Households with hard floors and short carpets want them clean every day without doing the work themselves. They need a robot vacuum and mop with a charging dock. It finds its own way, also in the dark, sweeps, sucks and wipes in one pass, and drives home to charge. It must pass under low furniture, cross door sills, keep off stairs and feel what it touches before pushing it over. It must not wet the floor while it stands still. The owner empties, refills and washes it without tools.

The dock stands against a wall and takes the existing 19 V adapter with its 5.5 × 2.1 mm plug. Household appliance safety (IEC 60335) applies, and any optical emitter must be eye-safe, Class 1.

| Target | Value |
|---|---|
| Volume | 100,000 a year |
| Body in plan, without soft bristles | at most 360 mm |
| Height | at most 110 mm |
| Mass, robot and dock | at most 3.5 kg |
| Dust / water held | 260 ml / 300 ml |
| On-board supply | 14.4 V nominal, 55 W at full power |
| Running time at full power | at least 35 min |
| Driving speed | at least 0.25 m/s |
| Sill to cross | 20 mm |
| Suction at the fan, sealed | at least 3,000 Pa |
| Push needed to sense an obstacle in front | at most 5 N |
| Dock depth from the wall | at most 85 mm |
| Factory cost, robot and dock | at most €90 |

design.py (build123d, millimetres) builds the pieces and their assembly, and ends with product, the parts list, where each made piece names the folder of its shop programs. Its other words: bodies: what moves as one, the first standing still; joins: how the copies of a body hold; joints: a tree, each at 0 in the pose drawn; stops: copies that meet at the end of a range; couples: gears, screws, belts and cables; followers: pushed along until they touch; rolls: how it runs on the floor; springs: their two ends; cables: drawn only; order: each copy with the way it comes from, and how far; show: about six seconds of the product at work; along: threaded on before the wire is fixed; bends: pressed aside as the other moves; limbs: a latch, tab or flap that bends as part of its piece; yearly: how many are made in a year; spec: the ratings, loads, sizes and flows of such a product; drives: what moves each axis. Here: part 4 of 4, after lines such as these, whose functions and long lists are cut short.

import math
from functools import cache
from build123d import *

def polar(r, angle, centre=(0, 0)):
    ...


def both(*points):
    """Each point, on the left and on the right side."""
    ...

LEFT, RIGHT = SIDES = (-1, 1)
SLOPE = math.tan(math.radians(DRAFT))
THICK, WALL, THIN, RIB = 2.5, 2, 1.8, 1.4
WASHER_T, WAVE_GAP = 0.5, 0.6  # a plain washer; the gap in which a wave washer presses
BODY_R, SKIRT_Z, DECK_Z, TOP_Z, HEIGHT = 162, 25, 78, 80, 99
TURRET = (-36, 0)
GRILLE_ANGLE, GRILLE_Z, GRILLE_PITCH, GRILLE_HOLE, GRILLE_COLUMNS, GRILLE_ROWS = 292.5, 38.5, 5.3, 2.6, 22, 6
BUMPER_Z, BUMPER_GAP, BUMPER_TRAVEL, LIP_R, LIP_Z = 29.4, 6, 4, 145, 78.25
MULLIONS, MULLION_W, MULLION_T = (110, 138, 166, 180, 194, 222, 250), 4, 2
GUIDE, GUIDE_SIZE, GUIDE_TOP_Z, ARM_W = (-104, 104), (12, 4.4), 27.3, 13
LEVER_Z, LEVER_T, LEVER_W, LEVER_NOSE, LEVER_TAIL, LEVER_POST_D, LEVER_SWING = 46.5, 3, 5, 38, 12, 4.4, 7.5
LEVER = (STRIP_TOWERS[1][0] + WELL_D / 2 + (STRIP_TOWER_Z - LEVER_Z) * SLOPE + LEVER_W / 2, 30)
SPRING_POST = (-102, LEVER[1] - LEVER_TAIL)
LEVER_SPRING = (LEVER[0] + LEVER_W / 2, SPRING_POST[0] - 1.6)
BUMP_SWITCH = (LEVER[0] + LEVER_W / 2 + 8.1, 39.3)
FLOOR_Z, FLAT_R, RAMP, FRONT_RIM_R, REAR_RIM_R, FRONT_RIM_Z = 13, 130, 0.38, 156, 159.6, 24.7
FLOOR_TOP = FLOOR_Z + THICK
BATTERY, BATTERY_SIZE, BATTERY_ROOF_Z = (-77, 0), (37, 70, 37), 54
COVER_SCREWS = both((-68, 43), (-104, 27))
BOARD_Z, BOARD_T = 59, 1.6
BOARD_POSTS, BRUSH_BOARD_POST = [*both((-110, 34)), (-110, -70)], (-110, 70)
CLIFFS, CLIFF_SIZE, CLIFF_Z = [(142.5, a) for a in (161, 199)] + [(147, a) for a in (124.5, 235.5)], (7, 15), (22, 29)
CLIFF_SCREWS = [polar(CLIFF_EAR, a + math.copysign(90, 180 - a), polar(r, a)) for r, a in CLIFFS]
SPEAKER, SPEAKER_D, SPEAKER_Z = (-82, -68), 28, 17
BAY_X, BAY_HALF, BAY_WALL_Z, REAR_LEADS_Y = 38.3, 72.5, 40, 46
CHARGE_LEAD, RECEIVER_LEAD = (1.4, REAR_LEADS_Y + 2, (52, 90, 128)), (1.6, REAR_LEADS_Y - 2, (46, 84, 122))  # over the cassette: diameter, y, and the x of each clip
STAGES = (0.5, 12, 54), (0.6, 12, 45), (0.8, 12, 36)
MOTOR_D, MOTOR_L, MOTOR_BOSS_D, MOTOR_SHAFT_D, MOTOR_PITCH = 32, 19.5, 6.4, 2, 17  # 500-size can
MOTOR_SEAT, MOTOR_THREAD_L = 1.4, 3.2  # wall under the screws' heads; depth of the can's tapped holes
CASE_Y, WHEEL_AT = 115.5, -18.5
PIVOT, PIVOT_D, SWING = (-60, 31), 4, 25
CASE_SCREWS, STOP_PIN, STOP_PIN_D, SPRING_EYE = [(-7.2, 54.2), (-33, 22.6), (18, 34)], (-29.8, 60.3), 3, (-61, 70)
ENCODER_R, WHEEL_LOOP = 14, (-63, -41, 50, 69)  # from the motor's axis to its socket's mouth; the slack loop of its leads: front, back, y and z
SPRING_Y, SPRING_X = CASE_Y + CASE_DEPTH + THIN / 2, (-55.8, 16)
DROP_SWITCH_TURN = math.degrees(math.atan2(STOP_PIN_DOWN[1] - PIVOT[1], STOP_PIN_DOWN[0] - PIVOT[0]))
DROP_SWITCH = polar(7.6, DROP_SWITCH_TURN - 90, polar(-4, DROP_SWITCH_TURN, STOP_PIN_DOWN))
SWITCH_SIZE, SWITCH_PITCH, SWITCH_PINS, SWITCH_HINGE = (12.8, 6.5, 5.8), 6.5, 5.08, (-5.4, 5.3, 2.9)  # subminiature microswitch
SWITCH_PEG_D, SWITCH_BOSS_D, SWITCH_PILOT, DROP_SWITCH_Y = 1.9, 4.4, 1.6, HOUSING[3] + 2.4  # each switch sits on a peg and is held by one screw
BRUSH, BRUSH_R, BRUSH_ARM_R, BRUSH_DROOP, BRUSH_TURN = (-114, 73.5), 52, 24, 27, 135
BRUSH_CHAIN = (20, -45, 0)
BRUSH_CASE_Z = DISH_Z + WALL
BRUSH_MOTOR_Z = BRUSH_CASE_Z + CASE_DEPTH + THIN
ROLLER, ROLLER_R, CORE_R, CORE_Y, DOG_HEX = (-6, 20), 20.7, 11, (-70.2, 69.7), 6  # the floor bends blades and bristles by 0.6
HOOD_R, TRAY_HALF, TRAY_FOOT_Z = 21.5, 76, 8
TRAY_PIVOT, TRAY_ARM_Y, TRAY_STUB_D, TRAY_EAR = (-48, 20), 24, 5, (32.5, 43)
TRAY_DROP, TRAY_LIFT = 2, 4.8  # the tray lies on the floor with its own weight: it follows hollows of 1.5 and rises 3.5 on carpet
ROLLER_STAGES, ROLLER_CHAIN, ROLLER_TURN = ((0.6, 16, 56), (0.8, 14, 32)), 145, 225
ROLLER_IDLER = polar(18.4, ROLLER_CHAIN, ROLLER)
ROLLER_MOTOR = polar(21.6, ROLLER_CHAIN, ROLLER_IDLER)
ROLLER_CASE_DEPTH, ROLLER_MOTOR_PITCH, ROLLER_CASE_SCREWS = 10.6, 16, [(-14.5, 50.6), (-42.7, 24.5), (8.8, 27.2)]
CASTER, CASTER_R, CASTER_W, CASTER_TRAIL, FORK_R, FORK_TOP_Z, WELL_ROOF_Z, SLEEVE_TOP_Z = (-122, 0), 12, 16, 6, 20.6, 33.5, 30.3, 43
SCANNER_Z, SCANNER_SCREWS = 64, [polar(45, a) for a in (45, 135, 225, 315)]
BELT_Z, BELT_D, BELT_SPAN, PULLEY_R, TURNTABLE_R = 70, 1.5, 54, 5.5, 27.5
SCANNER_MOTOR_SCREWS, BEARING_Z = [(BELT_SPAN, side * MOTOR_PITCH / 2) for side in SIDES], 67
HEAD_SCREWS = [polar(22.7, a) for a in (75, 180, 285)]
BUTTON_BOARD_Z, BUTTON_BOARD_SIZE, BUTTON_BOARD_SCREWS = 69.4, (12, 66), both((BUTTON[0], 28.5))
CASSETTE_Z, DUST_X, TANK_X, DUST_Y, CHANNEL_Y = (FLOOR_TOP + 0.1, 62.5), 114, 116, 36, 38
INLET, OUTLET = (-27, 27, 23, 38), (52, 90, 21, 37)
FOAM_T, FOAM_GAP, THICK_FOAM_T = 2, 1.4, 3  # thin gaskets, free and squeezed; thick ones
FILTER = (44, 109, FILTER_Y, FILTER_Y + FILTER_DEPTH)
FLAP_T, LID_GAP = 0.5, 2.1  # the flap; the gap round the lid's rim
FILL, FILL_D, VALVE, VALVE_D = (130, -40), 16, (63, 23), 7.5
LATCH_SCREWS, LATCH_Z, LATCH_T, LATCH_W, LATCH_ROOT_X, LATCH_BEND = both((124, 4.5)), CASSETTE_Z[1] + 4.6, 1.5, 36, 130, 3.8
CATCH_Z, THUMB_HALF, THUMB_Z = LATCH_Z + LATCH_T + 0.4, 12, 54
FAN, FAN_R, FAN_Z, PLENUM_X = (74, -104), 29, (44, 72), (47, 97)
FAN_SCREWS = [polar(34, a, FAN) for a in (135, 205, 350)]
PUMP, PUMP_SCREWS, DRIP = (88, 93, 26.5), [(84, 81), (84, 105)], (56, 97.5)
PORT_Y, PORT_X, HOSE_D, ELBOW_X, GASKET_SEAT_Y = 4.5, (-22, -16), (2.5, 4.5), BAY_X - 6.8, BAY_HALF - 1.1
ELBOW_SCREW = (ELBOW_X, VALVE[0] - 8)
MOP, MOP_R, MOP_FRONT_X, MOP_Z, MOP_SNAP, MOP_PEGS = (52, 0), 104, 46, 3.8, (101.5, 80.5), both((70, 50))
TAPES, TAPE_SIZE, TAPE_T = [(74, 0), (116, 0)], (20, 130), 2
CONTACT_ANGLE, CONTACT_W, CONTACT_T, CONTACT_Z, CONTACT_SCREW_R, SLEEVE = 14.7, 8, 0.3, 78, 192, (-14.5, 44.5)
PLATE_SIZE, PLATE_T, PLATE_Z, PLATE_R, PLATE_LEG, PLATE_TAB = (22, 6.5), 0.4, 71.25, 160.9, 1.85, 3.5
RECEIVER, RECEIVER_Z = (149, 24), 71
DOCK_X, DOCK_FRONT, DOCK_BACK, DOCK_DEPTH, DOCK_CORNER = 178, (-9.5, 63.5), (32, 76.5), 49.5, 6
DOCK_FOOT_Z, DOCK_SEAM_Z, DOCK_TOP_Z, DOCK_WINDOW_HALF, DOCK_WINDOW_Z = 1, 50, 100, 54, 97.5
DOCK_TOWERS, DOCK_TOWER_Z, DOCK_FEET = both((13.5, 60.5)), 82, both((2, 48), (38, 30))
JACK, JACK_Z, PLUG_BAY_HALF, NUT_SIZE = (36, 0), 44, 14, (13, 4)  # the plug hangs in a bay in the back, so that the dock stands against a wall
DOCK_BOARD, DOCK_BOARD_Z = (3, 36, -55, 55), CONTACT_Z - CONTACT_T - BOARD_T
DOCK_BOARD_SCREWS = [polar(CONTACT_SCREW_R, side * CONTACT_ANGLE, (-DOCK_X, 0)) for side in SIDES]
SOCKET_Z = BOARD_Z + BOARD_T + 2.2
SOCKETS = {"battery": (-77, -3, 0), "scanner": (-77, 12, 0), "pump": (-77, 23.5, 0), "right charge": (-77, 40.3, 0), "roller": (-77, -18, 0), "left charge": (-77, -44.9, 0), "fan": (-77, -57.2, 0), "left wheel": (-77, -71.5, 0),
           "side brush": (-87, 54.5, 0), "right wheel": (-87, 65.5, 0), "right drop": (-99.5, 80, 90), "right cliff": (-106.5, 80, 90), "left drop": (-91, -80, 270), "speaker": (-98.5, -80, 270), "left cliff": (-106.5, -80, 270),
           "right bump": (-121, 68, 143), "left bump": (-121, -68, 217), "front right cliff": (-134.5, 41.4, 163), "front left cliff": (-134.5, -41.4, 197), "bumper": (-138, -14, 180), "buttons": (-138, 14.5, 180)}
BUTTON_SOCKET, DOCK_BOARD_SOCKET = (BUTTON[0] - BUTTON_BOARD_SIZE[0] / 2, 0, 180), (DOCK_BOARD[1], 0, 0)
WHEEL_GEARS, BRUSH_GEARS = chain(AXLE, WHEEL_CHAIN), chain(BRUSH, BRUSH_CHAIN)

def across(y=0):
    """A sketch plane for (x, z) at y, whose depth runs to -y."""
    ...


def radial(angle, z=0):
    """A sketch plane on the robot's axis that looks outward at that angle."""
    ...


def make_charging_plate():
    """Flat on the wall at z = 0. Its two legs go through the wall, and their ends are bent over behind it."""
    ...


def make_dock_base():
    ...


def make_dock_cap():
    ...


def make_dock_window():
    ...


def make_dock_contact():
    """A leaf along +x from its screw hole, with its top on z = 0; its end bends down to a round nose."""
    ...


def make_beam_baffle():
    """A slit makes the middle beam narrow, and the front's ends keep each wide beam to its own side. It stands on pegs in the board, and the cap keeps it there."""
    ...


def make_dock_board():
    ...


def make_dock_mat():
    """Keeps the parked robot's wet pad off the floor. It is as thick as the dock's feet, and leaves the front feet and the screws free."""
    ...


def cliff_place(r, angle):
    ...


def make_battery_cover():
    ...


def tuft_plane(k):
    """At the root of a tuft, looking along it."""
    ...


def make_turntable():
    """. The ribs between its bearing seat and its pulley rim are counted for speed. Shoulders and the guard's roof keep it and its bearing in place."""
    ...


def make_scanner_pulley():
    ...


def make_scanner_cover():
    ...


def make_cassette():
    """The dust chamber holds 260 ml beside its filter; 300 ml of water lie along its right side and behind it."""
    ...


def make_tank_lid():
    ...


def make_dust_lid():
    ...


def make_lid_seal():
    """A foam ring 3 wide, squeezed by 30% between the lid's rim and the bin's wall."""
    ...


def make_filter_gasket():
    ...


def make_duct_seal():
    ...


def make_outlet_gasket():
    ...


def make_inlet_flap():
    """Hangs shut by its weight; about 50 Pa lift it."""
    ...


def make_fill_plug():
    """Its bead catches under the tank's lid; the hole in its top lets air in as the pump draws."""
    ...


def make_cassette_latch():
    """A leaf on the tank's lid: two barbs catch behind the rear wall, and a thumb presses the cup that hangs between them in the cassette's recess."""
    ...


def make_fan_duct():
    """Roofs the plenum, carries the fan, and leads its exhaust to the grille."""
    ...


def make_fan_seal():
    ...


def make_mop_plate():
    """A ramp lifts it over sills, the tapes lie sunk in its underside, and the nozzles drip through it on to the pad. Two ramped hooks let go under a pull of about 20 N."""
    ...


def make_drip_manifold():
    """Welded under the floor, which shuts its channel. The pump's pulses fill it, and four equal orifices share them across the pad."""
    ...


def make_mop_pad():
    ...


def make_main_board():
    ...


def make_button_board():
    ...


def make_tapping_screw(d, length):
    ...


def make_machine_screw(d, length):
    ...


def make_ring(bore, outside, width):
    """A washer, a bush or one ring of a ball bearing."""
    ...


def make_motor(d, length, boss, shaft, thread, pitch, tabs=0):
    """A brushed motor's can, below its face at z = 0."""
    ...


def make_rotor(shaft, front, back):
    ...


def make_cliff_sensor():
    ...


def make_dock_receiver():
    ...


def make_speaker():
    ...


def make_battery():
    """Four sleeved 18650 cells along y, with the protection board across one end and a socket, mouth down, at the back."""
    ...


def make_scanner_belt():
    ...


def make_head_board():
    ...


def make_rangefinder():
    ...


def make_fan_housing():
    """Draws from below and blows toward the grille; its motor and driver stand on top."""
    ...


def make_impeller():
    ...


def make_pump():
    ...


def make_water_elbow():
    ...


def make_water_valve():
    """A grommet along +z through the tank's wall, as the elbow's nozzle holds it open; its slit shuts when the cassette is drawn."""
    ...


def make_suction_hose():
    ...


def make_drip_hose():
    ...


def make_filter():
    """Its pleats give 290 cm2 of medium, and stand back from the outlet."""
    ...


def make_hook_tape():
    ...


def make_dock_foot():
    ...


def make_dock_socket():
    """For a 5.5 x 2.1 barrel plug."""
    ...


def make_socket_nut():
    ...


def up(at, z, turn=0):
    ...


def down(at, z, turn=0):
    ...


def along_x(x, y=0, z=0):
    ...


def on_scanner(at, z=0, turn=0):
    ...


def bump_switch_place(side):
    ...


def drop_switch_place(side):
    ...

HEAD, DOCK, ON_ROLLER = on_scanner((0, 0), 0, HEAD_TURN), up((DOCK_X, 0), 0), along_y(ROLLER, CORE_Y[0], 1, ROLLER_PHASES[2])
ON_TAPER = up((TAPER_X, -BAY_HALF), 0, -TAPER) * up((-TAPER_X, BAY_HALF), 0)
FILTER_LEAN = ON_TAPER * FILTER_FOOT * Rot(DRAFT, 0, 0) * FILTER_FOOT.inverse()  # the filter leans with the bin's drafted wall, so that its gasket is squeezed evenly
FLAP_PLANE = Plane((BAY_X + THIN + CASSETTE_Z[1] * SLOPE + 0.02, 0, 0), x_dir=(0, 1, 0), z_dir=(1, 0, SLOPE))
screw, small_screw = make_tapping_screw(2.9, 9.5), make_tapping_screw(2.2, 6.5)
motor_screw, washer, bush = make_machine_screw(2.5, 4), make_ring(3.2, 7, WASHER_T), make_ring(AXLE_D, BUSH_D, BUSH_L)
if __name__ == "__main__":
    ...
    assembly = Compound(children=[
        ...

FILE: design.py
        on_scanner((BELT_SPAN, 0), SCANNER_Z, 90) * make_motor(24.4, 12.3, 6, 2, 2, MOTOR_PITCH, 2.5),  # Scanner motor-1
        on_scanner((BELT_SPAN, 0), SCANNER_Z) * make_rotor(2, 8, 12.3),  # Scanner rotor-1
        *[on_scanner(at, SCANNER_Z + WALL) * make_machine_screw(2, 4) for at in SCANNER_MOTOR_SCREWS],  # Scanner motor screw
        on_scanner((BELT_SPAN, 0)) * make_scanner_pulley(),  # Scanner pulley-1
        up(TURRET, BELT_Z) * make_scanner_belt(),  # Scanner belt-1
        up(TURRET, BEARING_Z) * make_ring(25, 28.8, 7),  # Scanner bearing inner-1
        up(TURRET, BEARING_Z) * make_ring(28.9, 37, 7),  # Scanner bearing outer-1
        HEAD * make_turntable(),  # Turntable-1
        HEAD * make_head_board(),  # Head board-1
        HEAD * make_rangefinder(),  # Rangefinder-1
        HEAD * make_scanner_cover(),  # Scanner cover-1
        *[HEAD * down(at, BEARING_Z + 7) * make_tapping_screw(2.2, 9.5) for at in HEAD_SCREWS],  # Head screw
        Location() * make_cassette(),  # Cassette-1
        Location() * make_tank_lid(),  # Tank lid-1
        Location() * make_dust_lid(),  # Dust lid-1
        up((0, 0), CASSETTE_Z[1] - THICK_FOAM_T) * make_lid_seal(),  # Lid seal-1
        FILTER_LEAN * make_filter(),  # Filter-1
        FILTER_LEAN * across(FILTER[2]).location * make_filter_gasket(),  # Filter gasket-1
        FLAP_PLANE.location * make_inlet_flap(),  # Inlet flap-1
        ON_TAPER * across(-GASKET_SEAT_Y).location * make_outlet_gasket(),  # Outlet gasket-1
        up(FILL, CASSETTE_Z[1] + WALL) * make_fill_plug(),  # Fill plug-1
        along_x(BAY_X + (CASSETTE_Z[1] - VALVE[1]) * SLOPE, *VALVE) * make_water_valve(),  # Water valve-1
        Location() * make_cassette_latch(),  # Cassette latch-1
        *[up(at, LATCH_Z + LATCH_T) * small_screw for at in LATCH_SCREWS],  # Latch screw
        Location() * make_fan_duct(),  # Fan duct-1
        up((0, 0), BAY_WALL_Z - FOAM_T) * make_duct_seal(),  # Duct seal-1
        up(FAN, BAY_WALL_Z + WALL) * make_fan_seal(),  # Fan seal-1
        up(FAN, 0) * make_fan_housing(),  # Fan-1
        up(FAN, 0) * make_impeller(),  # Impeller-1
        *[up(at, FAN_Z[0] + WALL) * make_tapping_screw(2.9, 13) for at in FAN_SCREWS],  # Fan screw
        Location(PUMP) * make_pump(),  # Pump-1
        *[up(at, PUMP[2] + 0.6) * small_screw for at in PUMP_SCREWS],  # Pump screw
        Location() * make_water_elbow(),  # Water elbow-1
        up(ELBOW_SCREW, VALVE[1] + 1.6) * small_screw,  # Elbow screw-1
        Location() * make_suction_hose(),  # Suction hose-1
        Location() * make_drip_hose(),  # Drip hose-1
        Location() * make_mop_plate(),  # Mop plate-1
        Location() * make_drip_manifold(),  # Drip manifold-1
        *[up(at, MOP_Z) * make_hook_tape() for at in TAPES],  # Hook tape
        Location() * make_mop_pad(),  # Mop pad-1
        up(BATTERY, BATTERY_ROOF_Z - BATTERY_SIZE[2] / 2 - 0.05) * make_battery(),  # Battery-1
        Location() * make_battery_cover(),  # Battery cover-1
        *[down(at, FLOOR_Z) * small_screw for at in COVER_SCREWS],  # Battery screw
        up((0, 0), BOARD_Z) * make_main_board(),  # Main board-1
        *[up(at, BOARD_Z + BOARD_T) * small_screw for at in (*BOARD_POSTS, BRUSH_BOARD_POST)],  # Board screw
        up((0, 0), BUTTON_BOARD_Z) * make_button_board(),  # Button board-1
        *[down(at, BUTTON_BOARD_Z) * small_screw for at in BUTTON_BOARD_SCREWS],  # Button board screw
        *[cliff_place(*at) * make_cliff_sensor() for at in CLIFFS],  # Cliff sensor
        *[up(at, CLIFF_Z[1] + 1.2) * small_screw for at in CLIFF_SCREWS],  # Cliff screw
        up(SPEAKER, SPEAKER_Z) * make_speaker(),  # Speaker-1
        *[up(at, RECEIVER_Z) * make_dock_receiver() for at in both(RECEIVER)],  # Dock receiver
        *[down(at, RECEIVER_Z - 1.2) * small_screw for at in both(RECEIVER)],  # Receiver screw
        *[radial(side * CONTACT_ANGLE, PLATE_Z).offset(PLATE_R).location * make_charging_plate() for side in SIDES],  # Charging plate
        DOCK * make_dock_base(),  # Dock base-1
        DOCK * make_dock_cap(),  # Dock cap-1
        DOCK * make_dock_window(),  # Dock window-1
        DOCK * up((0, 0), DOCK_BOARD_Z) * make_dock_board(),  # Dock board-1
        DOCK * up((0, 0), DOCK_BOARD_Z + BOARD_T) * make_beam_baffle(),  # Beam baffle-1
        *[up(polar(CONTACT_SCREW_R, side * CONTACT_ANGLE), CONTACT_Z, 180 + side * CONTACT_ANGLE) * make_dock_contact() for side in SIDES],  # Dock contact
        *[DOCK * down(at, DOCK_BOARD_Z) * washer for at in DOCK_BOARD_SCREWS],  # Contact washer
        *[DOCK * down(at, DOCK_BOARD_Z - WAVE_GAP) * screw for at in DOCK_BOARD_SCREWS],  # Dock board screw
        *[DOCK * down(at, DOCK_TOWER_Z - WALL) * screw for at in DOCK_TOWERS],  # Dock screw
        DOCK * down(JACK, JACK_Z) * make_dock_socket(),  # Dock socket-1
        DOCK * up(JACK, JACK_Z + THICK) * make_socket_nut(),  # Socket nut-1
        *[DOCK * up(at, DOCK_FOOT_Z) * make_dock_foot() for at in DOCK_FEET],  # Dock foot
        DOCK * make_dock_mat(),  # Dock mat-1
    ])

# ---------------------------------------------------------------- product
BLUE, BLACK, GREY, WHITE, GLOSS = "#455563 plastic", "#1c1b1b plastic", "#55585c plastic", "#ecebe4 plastic", "#100f10 plastic"
ACETAL, NYLON, RUBBER = "acetal (POM)", "PA6-GF30", "black rubber"
MADE = [
    ("ABS", BLUE, "Bumper", "Front panel"),
    ("ABS V0", BLACK, "Upper shell", "Dock base", "Dock cap", "Beam baffle"),
    ("ABS", BLACK, "Rear panel", "Bumper strip", "Left wheel housing", "Right wheel housing", "Wheel", "Roller tray", "Roller guard", "Roller end cap", "Roller core", "Scanner base", "Scanner cover",
     "Fan duct", "Mop plate"),
    ("PC-ABS V0", BLACK, "Chassis", "Battery cover", "Drip manifold"),
    ("PC-ABS", BLACK, "Turret guard"),
    ("PC", GLOSS, "Window band", "Dock mat"),
    ("PC V0", GLOSS, "Dock window"),
    ("ABS", GREY, "Cassette", "Tank lid", "Dust lid"),
    (NYLON, BLACK, "Left gear case", "Right gear case", "Left gear cover", "Right gear cover", "Roller gear case", "Roller gear cover", "Brush case", "Brush cover", "Caster fork"),
    (ACETAL, WHITE, "Motor pinion", "First gear", "Second gear", "Axle gear", "Brush spindle", "Roller pinion", "Roller idler", "Roller gear", "Roller plug", "Bumper lever", "Scanner pulley"),
    (ACETAL, BLACK, "Caster wheel", "Turntable", "Cassette latch"),
    ("PA6", BLACK, "Brush hub"),
    ("TPE", RUBBER, "Tyre", "Roller blade"),
    ("rubber EPDM", RUBBER, "Scraper", "Inlet flap"),
    ("silicone", RUBBER, "Button pad", "Throat bellows", "Fill plug"),
    ("foam", "dark grey foam", "Lid seal", "Filter gasket", "Outlet gasket", "Duct seal", "Fan seal"),
    ("sintered steel", "blackened steel", "Ballast"),
    ("fabric", "dark grey fabric", "Mop pad"),
    ("cold-heading steel C10C", "nickel", "Axle", "Caster stem"),
    ("stainless steel 304", "stainless steel", "Suspension spring", "Lever spring"),
    ("brass C260", "nickel", "Charging plate"),
    ("phosphor bronze", "nickel", "Dock contact"),
    ("FR4", "green", "Main board", "Button board", "Dock board"),
]
STANDARD = [
    ("TAPPING 2.9x9.5", "Shell screw", "Bumper screw", "Housing screw", "Roller case screw", "Scanner screw", "Dock board screw", "Dock screw"),
    ("TAPPING 2.9x13", "Fan screw"),
    ("TAPPING 2.2x6.5", "Guide screw", "Lever screw", "Gear cover screw", "Brush cover screw", "Brush screw", "Roller cover screw", "Tray screw", "Latch screw", "Pump screw", "Battery screw", "Board screw", "Button board screw", "Receiver screw",
     "Cliff screw", "Elbow screw", "Scanner board screw"),
    ("TAPPING 2x10", "Bumper switch screw", "Drop switch screw"),
    ("TAPPING 2.2x9.5", "Brush case screw", "Head screw", "Ballast screw"),
    ("ISO7045 M2.5x4", "Wheel motor screw", "Brush motor screw", "Roller motor screw"),  # these and the next go in with thread-locking compound
    ("ISO7045 M2x4", "Scanner motor screw"),
    ("ISO7089 M3", "Guide washer", "Lever washer", "Ballast washer"), ("DIN137 M3", "Contact washer"),
    ("ISO2338 2x16", "Gear pin"), ("ISO2338 2x12", "Idler pin"),  # shut in at both ends
    ("BEARING 688", "Roller bearing inner", "Roller bearing outer"),
    ("BEARING 6805", "Scanner bearing inner", "Scanner bearing outer"),
    ("FOOT 10x1", "Dock foot"), ("JACK 5.5x2.1", "Dock socket"), ("ISO4035 M8x1", "Socket nut"),
]


def unit(bought, *parts, **more):
    """The pieces of one bought unit: (name, material, finish, grams). The first of them takes the further words."""
    return {name: {"bought": bought, "material": material, "finish": finish, "grams": grams, **({} if k else more)} for k, (name, material, finish, grams) in enumerate(parts)}


def motor(bought, name, grams, thread, pitch, *parts):
    tapped = [{"male": False, "d": thread, "pitch": {2: 0.4, 2.5: 0.45}[thread], "from": [side * pitch / 2, 0, 0], "to": [side * pitch / 2, 0, -MOTOR_THREAD_L]} for side in SIDES]
    return unit(f"{bought}, knurled shaft", (f"{name} motor", "steel", "zinc steel", grams), (f"{name} rotor", "steel", "steel", 0.7), *parts, threads=tapped)


def switch(name):
    return unit("lever microswitch 12.8 x 6.5 x 5.8, 3 A, with solder pins", (name, "pbt", "black plastic", 0.5), (f"{name} lever", "stainless steel 301", "stainless steel", 0.1))


PIECES = {
    **{name: {"folder": name.lower().replace(" ", "_"), "material": material, "finish": finish} for material, finish, *names in MADE for name in names},
    **{name: {"bought": bought} for bought, *names in STANDARD for name in names},
    **motor("brushed DC motor RF-500, 12 V, 5600 rpm, 1.2 A stalled, with Hall encoder", "Wheel", 47, 2.5, MOTOR_PITCH, ("Encoder board", "FR4", "green", 1.2), ("Encoder magnet", "ferrite", "black", 0.7)),
    **motor("brushed DC motor RF-500, 12 V, 8200 rpm, 1.5 A stalled", "Brush", 47, 2.5, MOTOR_PITCH),
    **motor("brushed DC motor RS-385, 14.4 V 11 W, 10000 rpm, 4 A stalled", "Roller", 75, 2.5, ROLLER_MOTOR_PITCH),
    **motor("brushed DC motor RF-300, 3.7 V, 4300 rpm", "Scanner", 21.6, 2, MOTOR_PITCH),
    **switch("Bumper switch"), **switch("Drop switch"),
    **unit("brushless fan motor with impeller, volute and driver, 14.4 V 35 W, 19000 rpm, 4000 Pa", ("Fan", "PBT-GF30", BLACK, 116), ("Impeller", "PBT-GF30", GREY, 14)),
    **unit("micro diaphragm water pump 5 V 0.5 W, with barbed ports and built-in anti-siphon valve that opens at 5 kPa", ("Pump", "PBT-GF30", WHITE, 16)),
    **unit("lithium-ion pack 4S1P 18650, 14.4 V 2500 mAh, with protection board and thermistor", ("Battery", "steel", "#2f6fb5 plastic", 198)),
    **unit("laser triangulation rangefinder module, class 1, 3.3 V 0.5 W", ("Rangefinder", "PC", BLACK, 14)),
    **unit("rotary coupler, turning board with coil and optical receiver, 5 V 1 W", ("Head board", "FR4", "green", 9)),
    **unit("rotary coupler, fixed board with coil, optical link and light barrier, 5 V 1 W", ("Scanner board", "FR4", "green", 11)),
    **unit("infrared cliff sensor module 3.3 V", ("Cliff sensor", "PC", GLOSS, 1.2)),
    **unit("infrared obstacle sensor strip 3.3 V", ("Obstacle sensor strip", "FR4", "green", 2.5)),
    **unit("infrared wall sensor module 3.3 V", ("Wall sensor", "FR4", "green", 1)),
    **unit("infrared receiver module 38 kHz 3.3 V", ("Dock receiver", "PC", GLOSS, 0.5)),
    **unit("voice loudspeaker 28 mm, 8 ohm, 0.5 W", ("Speaker", "zinc steel", "zinc steel", 5.5)),
    **unit("self-closing slit valve in a grommet, for a 3 mm nozzle and a 7.5 mm hole", ("Water valve", "silicone", RUBBER, 0.25)),
    **unit("steel pin 3 x 20 with one end knurled", ("Stop pin", "steel", "steel", 1.1)),
    **unit("steel axle pin 3 x 20 with one end knurled", ("Caster pin", "steel", "steel", 1.1)),
    **unit("steel pin 4 x 45 with one end knurled", ("Pivot pin", "steel", "steel", 4.4)),
    **unit("sintered bronze bush 5 x 9 x 5", ("Bush", "sintered bronze SINT-A50, oil-soaked", "bronze, brass-coloured", 1.45)),
    **unit("sintered bronze bush 8 x 11 x 4", ("Spindle bush", "sintered bronze SINT-A50, oil-soaked", "bronze, brass-coloured", 1.2)),
    **unit("round wire snap ring for a 5 mm castor stem, 0.4 wire", ("Grip ring", "spring steel", "steel", 0.013), flexible=True),
    **unit("large or penny washer ISO7093 M3, 9 x 0.8, zinc steel", ("Tray washer", "steel", "zinc steel", 0.35)),
    **unit("round drive belt 1.5 mm, endless, 210 long", ("Scanner belt", "polyurethane", RUBBER, 0.45), flexible=True),
    **unit("nylon bristle tuft 2.2 x 36 with barbed anchor wire", ("Tuft", "PA6", BLACK, 0.15), flexible=True),
    **unit("nylon bristle strip with T root, 140 long", ("Bristle strip", "PA6", GREY, 3), flexible=True),
    **unit("pleated HEPA filter H11 with mesh in an ABS frame, 65 x 40 x 22", ("Filter", "ABS", WHITE, 16)),
    **unit("barbed hose elbow with nozzle and screw lug, 3 mm", ("Water elbow", ACETAL, WHITE, 0.5)),
    **unit("silicone hose 2.5 x 4.5", ("Suction hose", "silicone", "clear", 0.7), tube=HOSE_D[1]),
    **unit("silicone hose 2.5 x 4.5, short", ("Drip hose", "silicone", "clear", 0.3), tube=HOSE_D[1]),
    **unit("woven hook-and-loop tape pair 20 x 130, 2 thick when closed, hook side self-adhesive, loop side for sewing", ("Hook tape", "fabric", "black fabric", 1.6)),
}
for name in ("Dock contact", "Cassette latch"):
    PIECES[name]["flexible"] = True
PIECES["Charging plate"]["set"] = True

X, Y, Z = (1, 0, 0), (0, 1, 0), (0, 0, 1)
FRONT, REAR, FROM_LEFT, FROM_RIGHT, ABOVE, BELOW = (-1, 0, 0), X, (0, -1, 0), Y, Z, (0, 0, -1)
RUN, FLAP_SWING = 400, 60
HANDS = (LEFT, "left", 1), (RIGHT, "right", 2)


def copies(name, *numbers):
    return [f"{name}-{k}" for k in numbers]


def every(name, count):
    return copies(name, *range(1, count + 1))


def share(name, count, k):
    """The copies of the left (1) or the right (2) side."""
    return copies(name, *range(count * (k - 1) + 1, count * k + 1))


def ones(*names, k=1):
    return [f"{name}-{k}" for name in names]


def hinge(name, on, at, axis, **more):
    return {"name": name, "type": "hinge", "on": on, "moves": name, "at": list(at), "axis": list(axis), **more}


def switch_hinge(name, place):
    plane = Plane(place)
    return hinge(name, "body", [round(v, 2) for v in plane.from_local_coords(SWITCH_HINGE)], [round(-v) for v in plane.z_dir], range=[0, 10.5])


def side_view(at, y):
    return at[0], y, at[1]


def train(shafts, stages, wheels, pinions):
    """Couples from the output shaft back to the motor."""
    return [{"follows": fast, "drive": slow, "ratio": -big / small, "between": [pinion, wheel]} for slow, fast, (_, small, big), wheel, pinion in zip(shafts, shafts[1:], stages[::-1], wheels, pinions)]


def put(way, *what, travel=60):
    """One step for each copy, group or list of copies that go in together."""
    return [{"put": one if isinstance(one, list) else [one], "from": list(way), "travel": travel} for one in what]


def group(name, first, *steps):
    return [{"group": name, "steps": [{"put": first if isinstance(first, list) else [first]}, *(step for some in steps for step in some)]}]


BODIES = {
    "body": ["Chassis-1"],
    "bumper": [*ones("Bumper", "Window band", "Bumper strip", "Obstacle sensor strip", "Wall sensor"), *every("Bumper screw", 4)],
    "caster": ones("Caster fork", "Caster stem", "Grip ring", "Caster pin"),
    "caster wheel": ["Caster wheel-1"],
    "side brush": [*ones("Brush spindle", "Brush hub", "Brush screw"), *every("Tuft", 3)],
    "brush second gear": ["Second gear-3"], "brush first gear": ["First gear-3"], "brush rotor": ["Brush rotor-1", "Motor pinion-3"],
    "tray": [*ones("Roller tray", "Roller gear case", "Roller gear cover", "Roller motor", "Idler pin", "Roller end cap", "Roller guard", "Scraper"),
             *every("Roller case screw", 2), *every("Roller cover screw", 3), *every("Roller motor screw", 2), *every("Roller bearing outer", 2)],
    "roller": [*ones("Roller gear", "Roller core", "Roller plug"), *every("Roller blade", 2), *every("Bristle strip", 2), *every("Roller bearing inner", 2)],
    "roller idler": ["Roller idler-1"], "roller rotor": ones("Roller rotor", "Roller pinion"),
    "scanner": [*ones("Turntable", "Scanner bearing outer", "Head board", "Rangefinder", "Scanner cover"), *every("Head screw", 3)],
    "scanner rotor": ones("Scanner rotor", "Scanner pulley"),
    "fan": ["Impeller-1"],
    "cassette": [*ones("Cassette", "Tank lid", "Dust lid", "Lid seal", "Filter", "Filter gasket", "Inlet flap", "Outlet gasket", "Fill plug", "Water valve", "Cassette latch"), *every("Latch screw", 2)],
    "dock": [*ones("Dock base", "Dock cap", "Dock window", "Dock board", "Beam baffle", "Dock socket", "Socket nut", "Dock mat"), *every("Dock contact", 2), *every("Dock board screw", 2), *every("Dock screw", 2), *every("Dock foot", 4),
             *every("Contact washer", 2), "Ballast-2", *share("Ballast washer", 2, 2), *share("Ballast screw", 2, 2)],
}
JOINTS = [
    {"name": "bumper", "type": "slide", "on": "body", "moves": "bumper", "at": [GUIDE[0], 0, SKIRT_Z], "axis": X, "range": [0, BUMPER_TRAVEL]},
    hinge("caster", "body", (*CASTER, FORK_TOP_Z), Z), hinge("caster wheel", "caster", (CASTER[0] + CASTER_TRAIL, 0, CASTER_R), FROM_LEFT),
    *[hinge(name, "body", (*at, BRUSH_CASE_Z), Z) for name, at in zip(("brush rotor", "brush first gear", "brush second gear", "side brush"), BRUSH_GEARS)],
    # Like the wheel arms, the tray sinks to its lower stop only over a hollow or when the robot is picked up
    hinge("tray", "body", side_view(TRAY_PIVOT, 0), FROM_LEFT, range=[-TRAY_DROP, TRAY_LIFT], lifted=True),
    *[hinge(name, "tray", side_view(at, -TRAY_HALF), FROM_LEFT) for name, at in (("roller", ROLLER), ("roller idler", ROLLER_IDLER), ("roller rotor", ROLLER_MOTOR))],
    hinge("scanner", "body", (*TURRET, BELT_Z), Z), hinge("scanner rotor", "body", (TURRET[0] + BELT_SPAN, 0, BELT_Z), Z), hinge("fan", "body", (*FAN, FAN_Z[1]), Z),
    {"name": "cassette", "type": "slide", "on": "body", "moves": "cassette", "at": [TANK_X, 0, FLOOR_TOP], "axis": X, "range": [0, 130], "comes_out": True, "after": {"latch": LATCH_BEND}, "holds_by": ["Cassette latch-1", "Upper shell-1"]},
    {"name": "dock", "type": "slide", "on": "body", "moves": "dock", "at": [DOCK_X, 0, CONTACT_Z], "axis": X, "range": [0, RUN], "loose": True},
]
STOPS = [*[{"joint": "bumper", "at": at, "between": ["Bumper strip-1", "Chassis-1"]} for at in (0, BUMPER_TRAVEL)],
         {"joint": "tray", "at": -TRAY_DROP, "between": ["Roller tray-1", "Chassis-1"]}, {"joint": "tray", "at": TRAY_LIFT, "between": ["Roller tray-1", "Upper shell-1"]}]
COUPLES = [*train(("side brush", "brush second gear", "brush first gear", "brush rotor"), STAGES, ("Brush spindle-1", "Second gear-3", "First gear-3"), ones("Second gear", "First gear", "Motor pinion", k=3)),
           *train(("roller", "roller idler", "roller rotor"), ROLLER_STAGES, ones("Roller gear", "Roller idler"), ones("Roller idler", "Roller pinion")),
           {"follows": "scanner rotor", "drive": "scanner", "between": ["Scanner pulley-1", "Turntable-1"], "belt": "Scanner belt-1"}]
DRIVES = [{"joint": "side brush", "by": ["Brush motor-1", "Brush rotor-1"], "rated": 0.08, "peak": 0.45, "speed": 870},
          {"joint": "roller", "by": ["Roller motor-1", "Roller rotor-1"], "rated": 0.055, "peak": 0.33, "speed": 6400},
          {"joint": "scanner", "by": ["Scanner motor-1", "Scanner rotor-1"], "rated": 0.002, "peak": 0.008, "speed": 1980},
          {"joint": "fan", "by": ["Fan-1", "Impeller-1"], "rated": 0.013, "peak": 0.02, "speed": 114000}]
# What is pressed into plastic is knurled, barbed or soft, or lies between shoulders that keep it in.
PRESSED = [("Bush-5", "Chassis-1"), ("Caster stem-1", "Caster fork-1"), ("Caster pin-1", "Caster fork-1"), ("Gear pin-5", "Brush case-1"), ("Gear pin-6", "Brush case-1"), ("Gear pin-7", "Brush cover-1"),
           ("Spindle bush-1", "Brush case-1"), ("Motor pinion-3", "Brush rotor-1"),
           *[(tuft, "Brush hub-1") for tuft in every("Tuft", 3)],
           *[(strip, "Roller core-1") for strip in (*every("Roller blade", 2), *every("Bristle strip", 2), "Roller plug-1")],
           ("Roller bearing outer-1", "Roller gear case-1"), ("Roller bearing outer-2", "Roller end cap-1"), ("Roller bearing inner-2", "Roller plug-1"),
           *[ones(*pair) for pair in (("Roller bearing inner", "Roller gear"), ("Roller pinion", "Roller rotor"), ("Idler pin", "Roller gear case"), ("Throat bellows", "Chassis"), ("Scanner bearing inner", "Scanner base"),
                                      ("Scanner bearing outer", "Turntable"), ("Scanner pulley", "Scanner rotor"), ("Lid seal", "Cassette"), ("Fill plug", "Tank lid"), ("Water valve", "Cassette"),
                                      ("Suction hose", "Water elbow"), ("Suction hose", "Pump"), ("Drip hose", "Pump"), ("Drip hose", "Chassis"))]]
GLUED = [*[ones(*pair) for pair in (("Window band", "Bumper"), ("Obstacle sensor strip", "Bumper"), ("Wall sensor", "Bumper"), ("Speaker", "Chassis"), ("Scraper", "Roller guard"), ("Inlet flap", "Cassette"), ("Outlet gasket", "Cassette"),
                                    ("Lid seal", "Dust lid"), ("Filter gasket", "Filter"), ("Duct seal", "Fan duct"), ("Fan seal", "Fan duct"), ("Dock window", "Dock cap"), ("Dock mat", "Dock base"))],
         *[(tape, "Mop plate-1") for tape in every("Hook tape", 2)], *[(foot, "Dock base-1") for foot in every("Dock foot", 4)]]
SNAPPED = [ones(*pair) for pair in (("Front panel", "Upper shell"), ("Rear panel", "Upper shell"), ("Roller guard", "Roller tray"), ("Mop plate", "Chassis"), ("Grip ring", "Caster stem"))]
JOINS = [["Tank lid-1", "Cassette-1", "weld"], ["Drip manifold-1", "Chassis-1", "weld"], ["Rangefinder-1", "Head board-1", "solder"], *[["Mop pad-1", tape, "sew"] for tape in every("Hook tape", 2)],
         *[[plate, "Upper shell-1", "stake"] for plate in every("Charging plate", 2)]]
FOLLOWERS, SPRINGS, MODULES = [], [], []

for side, hand, k in HANDS:
    case, cover, housing = (f"{hand.title()} {piece}-1" for piece in ("gear case", "gear cover", "wheel housing"))
    arm, lever, shafts = f"{hand} arm", f"{hand} lever", [f"{hand} {name}" for name in ("wheel", "second gear", "first gear", "rotor")]
    outside, inside, y = (0, side, 0), (0, -side, 0), side * CASE_Y
    BODIES |= {arm: [case, cover, *ones("Wheel motor", "Encoder board", "Stop pin", k=k), *share("Gear cover screw", 3, k), *share("Wheel motor screw", 2, k), *share("Gear pin", 2, k), *share("Bush", 2, k)],
               shafts[0]: ones("Wheel", "Tyre", "Axle", "Axle gear", k=k), shafts[1]: [f"Second gear-{k}"], shafts[2]: [f"First gear-{k}"], shafts[3]: ones("Wheel rotor", "Encoder magnet", "Motor pinion", k=k),
               lever: [f"Bumper lever-{k}"], f"{hand} bumper switch": [f"Bumper switch lever-{k}"], f"{hand} drop switch": [f"Drop switch lever-{k}"]}
    JOINTS += [hinge(arm, "body", side_view(PIVOT, y), Y, range=[0, SWING], lifted=True), *[hinge(name, arm, side_view(at, y), FROM_LEFT) for name, at in zip(shafts, WHEEL_GEARS[::-1])],
               hinge(lever, "body", (LEVER[0], side * LEVER[1], LEVER_Z), (0, 0, -side), range=[0, LEVER_SWING]),
               switch_hinge(f"{hand} bumper switch", bump_switch_place(side)), switch_hinge(f"{hand} drop switch", drop_switch_place(side))]
    STOPS += [{"joint": arm, "at": 0, "between": [case, housing]}, {"joint": arm, "at": SWING, "between": [f"Stop pin-{k}", housing]}]
    COUPLES += train(shafts, STAGES, ones("Axle gear", "Second gear", "First gear", k=k), ones("Second gear", "First gear", "Motor pinion", k=k))
    DRIVES += [{"joint": shafts[0], "by": ones("Wheel motor", "Wheel rotor", k=k), "rated": 0.12, "peak": 0.6, "speed": 500}]
    FOLLOWERS += [{"joint": lever, "between": [f"Bumper lever-{k}", "Bumper strip-1"], "toward": -1},
                  {"joint": f"{hand} bumper switch", "between": ones("Bumper switch lever", "Bumper lever", k=k), "toward": -1},
                  {"joint": f"{hand} drop switch", "between": ones("Drop switch lever", "Stop pin", k=k), "toward": -1}]
    SPRINGS += [{"copy": f"Suspension spring-{k}", "from": [arm, [SPRING_X[0], side * SPRING_Y, SPRING_EYE[1]]], "to": ["body", [SPRING_X[1], side * SPRING_Y, SPRING_EYE[1]]]},
                {"copy": f"Lever spring-{k}", "from": [lever, [LEVER_SPRING[0], side * SPRING_POST[1], LEVER_Z + LEVER_T / 2]], "to": ["body", [LEVER_SPRING[1], side * SPRING_POST[1], LEVER_Z + LEVER_T / 2]]}]
    PRESSED += [*[(pin, case) for pin in (*share("Bush", 2, k), *share("Gear pin", 2, k), f"Stop pin-{k}")], ones("Motor pinion", "Wheel rotor", k=k), ones("Axle", "Wheel", k=k),
                (f"Pivot pin-{k}", housing)]
    JOINS += [[f"Tyre-{k}", f"Wheel-{k}", "overmould"]]
    MODULES += [*group(f"{hand} tyred wheel", f"Wheel-{k}", put(outside, f"Tyre-{k}")),
                *group(f"{hand} module", case, put(inside, f"Bush-{2 * k - 1}", ones("Wheel motor", "Wheel rotor", "Encoder board", "Encoder magnet", k=k)),
                       put(outside, f"Bush-{2 * k}", share("Wheel motor screw", 2, k), share("Gear pin", 2, k), *ones("Motor pinion", "First gear", "Second gear", "Axle gear", "Axle", k=k)),
                       put(inside, f"@{hand} tyred wheel"), put(outside, cover, share("Gear cover screw", 3, k)), put(ABOVE, housing, travel=90),
                       put(outside, f"Pivot pin-{k}", f"Stop pin-{k}", ones("Drop switch", "Drop switch lever", k=k), f"Drop switch screw-{k}"), put(ABOVE, f"Suspension spring-{k}"))]

BENCH = [
    *MODULES,
    *group("brush drive", "Brush cover-1", put(ABOVE, ones("Brush motor", "Brush rotor")), put(BELOW, every("Brush motor screw", 2), "Motor pinion-3", "Gear pin-7")),
    *group("brush gearbox", "Brush case-1", put(ABOVE, "Spindle bush-1", copies("Gear pin", 5, 6), "Brush spindle-1", "Second gear-3", "First gear-3", "@brush drive", every("Brush cover screw", 3))),
    *group("brush", "Brush hub-1", *[put([round(v, 3) for v in Plane(up(BRUSH, 0, BRUSH_TURN) * tuft_plane(k).location).z_dir], f"Tuft-{k + 1}") for k in range(3)]),
    *group("roller drive", "Roller gear case-1", put(FROM_RIGHT, ones("Roller bearing inner", "Roller bearing outer"), ones("Roller motor", "Roller rotor")), put(FROM_LEFT, every("Roller motor screw", 2), "Roller pinion-1", "Idler pin-1")),
    *group("roller unit", "Roller tray-1", put(REAR, "Throat bellows-1"), put(FROM_LEFT, "@roller drive", every("Roller case screw", 2), "Roller gear-1", "Roller idler-1", "Roller gear cover-1", every("Roller cover screw", 3))),
    *group("brush roller", "Roller core-1", put(FROM_RIGHT, every("Roller blade", 2), every("Bristle strip", 2), travel=160), put(FROM_RIGHT, "Roller plug-1", ones("Roller bearing inner", "Roller bearing outer", k=2), "Roller end cap-1")),
    *group("guard", "Roller guard-1", put(BELOW, "Scraper-1")),
    *group("stem", "Caster stem-1", [{"put": ["Grip ring-1"], "in_place": "opened"}]),
    *group("castor", "Caster fork-1", put(ABOVE, "@stem"), put(BELOW, "Caster wheel-1"), put(FROM_LEFT, "Caster pin-1")),
    *group("head", "Turntable-1", put(ABOVE, "Head board-1", "Rangefinder-1", "Scanner cover-1"), put(BELOW, every("Head screw", 3))),
    *group("laser scanner", "Scanner base-1", put(BELOW, "Scanner board-1", every("Scanner board screw", 2), ones("Scanner motor", "Scanner rotor")),
           put(ABOVE, every("Scanner motor screw", 2), "Scanner pulley-1", ones("Scanner bearing inner", "Scanner bearing outer"), "@head"), [{"put": ["Scanner belt-1"], "in_place": "wound"}]),
    *group("shell", "Upper shell-1", put(BELOW, "Turret guard-1", "@laser scanner", every("Scanner screw", 4), "Button board-1", every("Button board screw", 2), every("Dock receiver", 2), every("Receiver screw", 2), travel=90),
           *[put((*polar(1, side * CONTACT_ANGLE), 0), f"Charging plate-{k}") for side, _, k in HANDS]),
    *group("glazed bumper", "Bumper-1", put(FRONT, "Window band-1", travel=150), put(REAR, "Obstacle sensor strip-1"), put((*polar(-1, MULLIONS[0]), 0), "Wall sensor-1")),
    *group("sealed lid", "Dust lid-1", put(BELOW, "Lid seal-1")),
    *group("sealed filter", "Filter-1", put(FROM_LEFT, "Filter gasket-1")),
    *group("sealed duct", "Fan duct-1", put(BELOW, "Duct seal-1"), put(ABOVE, "Fan seal-1")),
    *group("bin and tank", "Cassette-1", put(ABOVE, "Tank lid-1", "Inlet flap-1", "@sealed filter", "@sealed lid", "Fill plug-1", "Cassette latch-1", every("Latch screw", 2)), put(FROM_LEFT, "Outlet gasket-1"), put(FRONT, "Water valve-1")),
    *group("mop", "Mop plate-1", put(BELOW, every("Hook tape", 2), "Mop pad-1")),
    *group("beacon", "Dock board-1", put(ABOVE, "Beam baffle-1")),
    *group("dock top", "Dock cap-1", put(FRONT, "Dock window-1"), *[put((*polar(-1, side * CONTACT_ANGLE), 0), f"Dock contact-{k}") for side, _, k in HANDS], put(BELOW, "@beacon", every("Contact washer", 2), every("Dock board screw", 2))),
    *group("dock", "Dock base-1", put(BELOW, "Dock socket-1", "Ballast-2", share("Ballast washer", 2, 2), share("Ballast screw", 2, 2)), put(ABOVE, "Socket nut-1", "@dock top"),
           put(BELOW, every("Dock screw", 2), every("Dock foot", 4), "Dock mat-1", travel=100)),
]
# The teeth and pins of all four gear trains get a PAO grease with PTFE, safe on plastics, before their covers go on.
ORDER = [
    *BENCH, {"put": ["Chassis-1"]},
    *put(BELOW, "Drip manifold-1", "Bush-5"), *put(ABOVE, "Ballast-1", share("Ballast washer", 2, 1), share("Ballast screw", 2, 1)),
    *put(ABOVE, every("Cliff sensor", 4), every("Cliff screw", 4), "Speaker-1"), *put(FRONT, "Water elbow-1", travel=12), *put(ABOVE, "Elbow screw-1"),
    *put(ABOVE, "@left module", "@right module", "@brush gearbox", "@roller unit", every("Tray washer", 2), every("Tray screw", 2), travel=100),
    *put(BELOW, every("Housing screw", 6), every("Brush case screw", 3)),
    *put(ABOVE, "@sealed duct", ones("Fan", "Impeller"), every("Fan screw", 3), "Pump-1", every("Pump screw", 2)),
    *[{"put": [name], "in_place": "threaded"} for name in ones("Suction hose", "Drip hose")],
    *put(ABOVE, "Bumper strip-1", every("Guide washer", 2), every("Guide screw", 2), *[ones("Bumper switch", "Bumper switch lever", k=k) for k in (1, 2)], every("Bumper switch screw", 2),
         every("Bumper lever", 2), every("Lever washer", 2), every("Lever screw", 2), every("Lever spring", 2),
         "Main board-1", every("Board screw", 4), "@shell", "Button pad-1", "Front panel-1", "Rear panel-1", "@glazed bumper", travel=100),
    *put(BELOW, every("Shell screw", 6), every("Bumper screw", 4), "Battery-1", "Battery cover-1", every("Battery screw", 4), travel=80),
    {"put": ["@brush roller"], "path": [[0, 4.2, 0], [0, 0, -60]]},
    *put(BELOW, "@castor", "@guard", "@brush", "Brush screw-1", "@mop"), *put(REAR, "@bin and tank", "@dock", travel=140),
]


def lead(d, colour, *corners, on="body", to=None, radius=None):
    """A cable along straight runs with rounded corners. Its last bend and its end lie on the body named by to."""
    corners, through = [Vector(corner) for corner in corners], []
    runs = [b - a for a, b in zip(corners, corners[1:])]
    for k, (before, after) in enumerate(zip(runs, runs[1:])):
        room = min(before.length * (0.49 if k else 0.96), after.length * (0.49 if k < len(runs) - 2 else 0.96))
        reach = min(max((radius or 5 * d) * math.tan(math.radians(before.get_angle(after)) / 2), 4), room)
        through += [(corners[k + 1] - before.normalized() * reach, before), (corners[k + 1] + after.normalized() * reach, after)]
    through = [(corners[0], runs[0]), *through, (corners[-1], runs[-1])]
    return {"d": d, "finish": f"{colour} plastic",
            "through": [[to if to and k >= len(through) - 2 else on, [round(v, 2) for v in at], [round(v, 3) for v in way.normalized()]] for k, (at, way) in enumerate(through)]}


def harness(cores, *corners, ends=None, **bodies):
    """Cores (diameter, colour) side by side along one way. ends: the further corners of each, to its own terminal."""
    corners = [Vector(corner) for corner in corners]
    runs = [b - a for a, b in zip(corners, corners[1:])]
    sideways = [Vector(Z).cross(runs[0]).normalized()]
    for before, after in zip(runs, runs[1:]):
        sideways.append(sideways[-1].rotate(Axis((0, 0, 0), before.cross(after)), before.get_angle(after)))
    mitres = [(a + b) / (1 + a.dot(b)) for a, b in zip(sideways[:1] + sideways, sideways + sideways[-1:])]
    rooms = [d + 0.1 for d, _ in cores]
    return [lead(*core, *[corner + mitre * (sum(rooms[:k]) + (rooms[k] - sum(rooms)) / 2) for corner, mitre in zip(corners, mitres)], *(ends[k] if ends else ()), radius=5 * max(rooms), **bodies) for k, core in enumerate(cores)]


def twin(d):
    return (d, "red"), (d, "black")


def plug(name, straight, beside=0):
    """The first run of a lead, out of a socket of the main board."""
    x, y, angle = SOCKETS[name]
    mouth = polar(beside, angle + 90, (x, y))
    return (*mouth, SOCKET_Z), (*polar(straight, angle, mouth), SOCKET_Z)


def wheel_leads(side, hand):
    """They make a slack loop under the deck, swing freely from there to the arm, and bend down into the encoder's socket."""
    cores, (motor_x, motor_z), (x0, x1, y, z) = (*twin(1.1), (1.6, "yellow")), WHEEL_GEARS[0], WHEEL_LOOP
    socket_y, socket_z = side * (CASE_Y - MOTOR_L - 3.7), motor_z + ENCODER_R
    loop = harness(cores, *plug(f"{hand} wheel", x0 - SOCKETS[f"{hand} wheel"][0]), (x0, side * y, z), (x1, side * y, z), (x1, side * (y + 10), z))
    bend = harness(cores, (motor_x, socket_y - side * 7.5, socket_z + 7.5), (motor_x, socket_y, socket_z + 7.5), (motor_x, socket_y, socket_z), on=f"{hand} arm")
    return [fixed | {"through": fixed["through"] + moving["through"]} for fixed, moving in zip(loop, bend)]


def side_leads(side, hand):
    """The leads that each side has."""
    sided = lambda *points: [(x, side * y, z) for x, y, z in points]
    (charge_d, charge_y, _), (receiver_d, receiver_y, _) = CHARGE_LEAD, RECEIVER_LEAD
    drop_pins = [polar(along, DROP_SWITCH_TURN, polar(-5, DROP_SWITCH_TURN + 90, DROP_SWITCH)) for along in (-SWITCH_PINS, 0)][::side]
    drop_y = DROP_SWITCH_Y + SWITCH_SIZE[2] / 2
    bump_pins = [BUMP_SWITCH[1] + along for along in (0, SWITCH_PINS)][::side]
    tab = (*polar(PLATE_SIZE[0] / 2 - 2, CONTACT_ANGLE + 90, polar(PLATE_R - PLATE_LEG - PLATE_T, CONTACT_ANGLE)), PLATE_Z)
    (front_x, front_y), (flank_x, flank_y) = polar(*CLIFFS[0]), polar(*CLIFFS[2])
    front, bump, cliff_z = plug(f"front {hand} cliff", 6.7), plug(f"{hand} bump", 5.5), CLIFF_Z[1] + 1.2
    loop = lambda by: [(x, y + by, PLATE_Z) for x, y in ((-25, REAR_LEADS_Y), (4 - by, REAR_LEADS_Y), (4 - by, 82), (28 + by, 82), (28 + by, REAR_LEADS_Y))]
    return [*wheel_leads(side, hand),
            lead(charge_d, "black" if side == LEFT else "red", *plug(f"{hand} charge", 24, side * 1.6), *sided(*loop(charge_y - REAR_LEADS_Y), (135, charge_y, PLATE_Z), tab)),
            lead(receiver_d, "orange", *plug(f"{hand} charge", 24, -side * 0.6), *sided(*loop(receiver_y - REAR_LEADS_Y), (129, receiver_y, PLATE_Z), (140, RECEIVER[1] + 7, PLATE_Z), (RECEIVER[0] + 3.4, RECEIVER[1] + 3.3, RECEIVER_Z))),
            *harness(twin(0.9), *plug(f"{hand} drop", 16), *sided((-79, 124, 50), (-68.4, 140.9, 47), (-41, drop_y, 47), (-35, drop_y, 24)), ends=[sided((x + 3, y, 24), (x, y, z)) for (x, z), y in zip(drop_pins, (drop_y - 0.5, drop_y + 0.5)[::side])]),
            *harness(twin(0.9), *bump, (*bump[1][:2], 52), *sided((-112, 62, 52)), ends=[sided((x, y, 48), (BUMP_SWITCH[0] + 5, y, 48)) for x, y in zip((-111.4, -112.6)[::side], bump_pins)]),
            lead(1.6, "blue", *plug(f"{hand} cliff", 14), *sided((-102, 106, 40), (flank_x, flank_y, 40), (flank_x, flank_y, cliff_z))),
            lead(1.6, "blue", *front, (*front[1][:2], 42), *sided((front_x, front_y, cliff_z)))]


# Rails:  14.4 V from the pack, by 18 AWG leads and a 10 A plug through a slow 10 A fuse and the main switch: fan (2.4 A, own driver), roller (4 A stalled; low-side switch, shunt with amplifier, 10 A plug),
#                 side brush (1.5 A stalled; low-side switch, shunt, 0.5 A resettable fuse), wheels (bridges, limited to 0.85 A each)
#         5 V, 2 A, from the step-down converter, which the pack or the dock feeds: computer, scanner, its motor and the pump (low-side switches), voice amplifier
#         3.3 V, 0.5 A, from the regulator: controller, gyro, encoders, cliff, wall, obstacle and dock sensors, switches, keys and lamps
#         19 V, 0.8 A, from the dock's contacts through the rear plates to the charger, which needs no controller and wakes a pack that has cut off
# The start key closes the main switch and the controller holds it; a long press, a low pack or the watchdog opens it. The robot is shipped off.
# Pulsed switches and bridges hold the 12 V and 3.7 V motors to their voltage.
# Each load and sensor has the socket of its name on the main board. Power and data cross to the scanner's head by coils and light.
# The keys, a cliff signal, a dropped wheel or a jammed brush stop all drives through the controller.
# The leads to the shell (scanner, charging plates, dock receivers) have service loops: they are plugged with the shell held 100 above its place.
BRUSH_TABS = [(*polar(side * MOTOR_D / 3, BRUSH_CHAIN[0] + 90, BRUSH_GEARS[0]), BRUSH_MOTOR_Z + MOTOR_L + 2) for side in SIDES]
ROLLER_TABS = [polar(side * 9.2, ROLLER_CHAIN - 90, ROLLER_MOTOR) for side in SIDES]
CABLES = [
    *side_leads(LEFT, "left"), *side_leads(RIGHT, "right"),
    *harness(((1.9, "red"), (0.9, "white"), (1.9, "black")), *plug("battery", 6), *[(x, SOCKETS["battery"][1], z) for x, z in ((-62, 59), (-43.7, 59), (-43.7, 19), (-55.8, 19), (-55.8, BATTERY_ROOF_Z - BATTERY_SIZE[2] / 2 - 3.55))]),
    *harness((*twin(1.4), (1.2, "blue")), *plug("fan", 24), (-15, -68, 66.5), (25, FAN[1] + 19.5, 66.5), (FAN[0] - 5, FAN[1] + 19.5, 66.5)),
    lead(2.2, "yellow", *plug("scanner", 5), (-63, 14, 58.5), (-50, 17, 58), (-32, 30, 52), (-4, 34, 52), (-4, 10.5, 57), (-28, 10.5, 60.9), (TURRET[0] - 15, 10.5, 60.9)),
    *harness(twin(1), *plug("pump", 5), (-60, 23.5, 58.5), (-45, 24, 58.5), (-15, 82, 58.5), (60, 82, 58.5), (PUMP[0] + 17, PUMP[1], 48), (PUMP[0] + 17, PUMP[1], PUMP[2] + 6)),
    lead(1.4, "red", *plug("roller", 5, -1.25), (-60, -19.3, 59), (-49, -19.3, 59), (ROLLER_TABS[0][0], -18, ROLLER_TABS[0][1]), side_view(ROLLER_TABS[0], -35.2), to="tray"),
    lead(1.4, "black", *plug("roller", 5, 1.25), (-60, -16.8, 59), (-45, -16.8, 59), (ROLLER_TABS[1][0], -22, ROLLER_TABS[1][1]), side_view(ROLLER_TABS[1], -35.2), to="tray"),
    lead(1.2, "red", *plug("side brush", 12, -1), BRUSH_TABS[0]),
    lead(1.2, "black", *plug("side brush", 6, 1), (-78, 62, 68), (*BRUSH_TABS[1][:2], 68), BRUSH_TABS[1]),
    *[lead(1.2, colour, (TURRET[0] + 22, side - 11, 60.9), (-7, side - 11, 60.9), (0, side * 9.5 - 2, 50.2), (TURRET[0] + BELT_SPAN - 1.3, side * 8.1, 50.2)) for side, colour in ((LEFT, "red"), (RIGHT, "black"))],
    *harness(twin(0.9), *plug("speaker", 6.2), (-96, -84, 29), (SPEAKER[0] - 6, SPEAKER[1] - 6, 29), (SPEAKER[0] - 6, SPEAKER[1] - 6, SPEAKER_Z + 3.2)),
    lead(1.6, "orange", *plug("bumper", 7), (-145, -14, 73), (-146, -1, 73), (-146, 0, 58.5), (-153.8, 0, 58.5), to="bumper"),
    lead(0.8, "white", *[(*polar(r, angle), 58.5) for r, angle in ((156.8, 164.5), (158.5, 159), (158.5, 153), (155.8, 145), (155.8, 135), (156.2, 124), (156.8, 114))], on="bumper"),
    *harness([(0.9, "white"), (0.9, "black")], *plug("buttons", 5), (-143, SOCKETS["buttons"][1], 72.5), (-122, 0, 72.5), (*BUTTON_SOCKET[:2], 72.5)),
    *harness(twin(1.2), *[(DOCK_X + x, 0, z) for x, z in ((JACK[0], JACK_Z + 13), (44, 68), (44, CONTACT_Z + 2), (DOCK_BOARD_SOCKET[0], CONTACT_Z + 2))], on="dock"),
]

product = {
    "name": "Laser-guided robot vacuum and mop with charging dock",
    "yearly": 100000,
    "pieces": PIECES,
    "bodies": BODIES,
    "joins": [*JOINS, *[[*pair, kind] for kind, pairs in (("press", PRESSED), ("glue", GLUED), ("snap", SNAPPED)) for pair in pairs]],
    "joints": JOINTS,
    "stops": STOPS,
    "couples": COUPLES,
    "followers": FOLLOWERS,
    "springs": SPRINGS,
    "bends": [["Throat bellows-1", "Roller tray-1"], ["Throat bellows-1", "Cassette-1"]],
    "drives": DRIVES,
    "limbs": [{"name": "latch", "of": "Cassette latch-1", "box": [[LATCH_ROOT_X, -LATCH_W, THUMB_Z - 3], [BODY_R, LATCH_W, TOP_Z]], "at": [LATCH_ROOT_X, 0, LATCH_Z + LATCH_T / 2], "axis": Y, "range": [0, LATCH_BEND]},
              {"name": "flap", "of": "Inlet flap-1", "box": [[INLET[0] - 3, INLET[2] - 3, -1], [INLET[1] + 3, INLET[3] + 2, 1]], "at": [round(v, 2) for v in FLAP_PLANE.from_local_coords((0, INLET[3] + 2, FLAP_T / 2))], "axis": FROM_LEFT, "range": [0, FLAP_SWING]}],
    "rolls": {"along": FRONT, "wheels": [["left wheel", "Tyre-1"], ["right wheel", "Tyre-2"], ["caster wheel", "Caster wheel-1"]]},
    "cables": CABLES,
    "order": ORDER,
    "show": [{"move": {"flap": FLAP_SWING, "scanner": 720, "side brush": 360, "roller": 720, "fan": 1440}, "seconds": 1.5, "steady": True},
             {"move": {"roll": RUN, "dock": RUN, "scanner": 2520, "side brush": 1440, "roller": 3600, "fan": 7200}, "seconds": 3.5, "steady": True},
             {"move": {"bumper": BUMPER_TRAVEL, "scanner": 2700, "side brush": 1560, "roller": 3960, "fan": 7920}, "seconds": 0.4},
             {"move": {"roll": RUN - 60, "dock": RUN - 60, "bumper": 0, "scanner": 3240, "side brush": 1800, "roller": 4680, "fan": 9360}, "seconds": 1}],
    "spec": {"grams": 3040, "size": [None, 325, 99], "volts": 14.4, "watts": 55,
             "flows": [{"of": "air", "in": [ROLLER[0] + 20, 0, ROLLER[1] - 6], "out": [*polar(BODY_R - 8, GRILLE_ANGLE), FAN_Z[0] + 9], "open": {"flap": FLAP_SWING}}]},
}
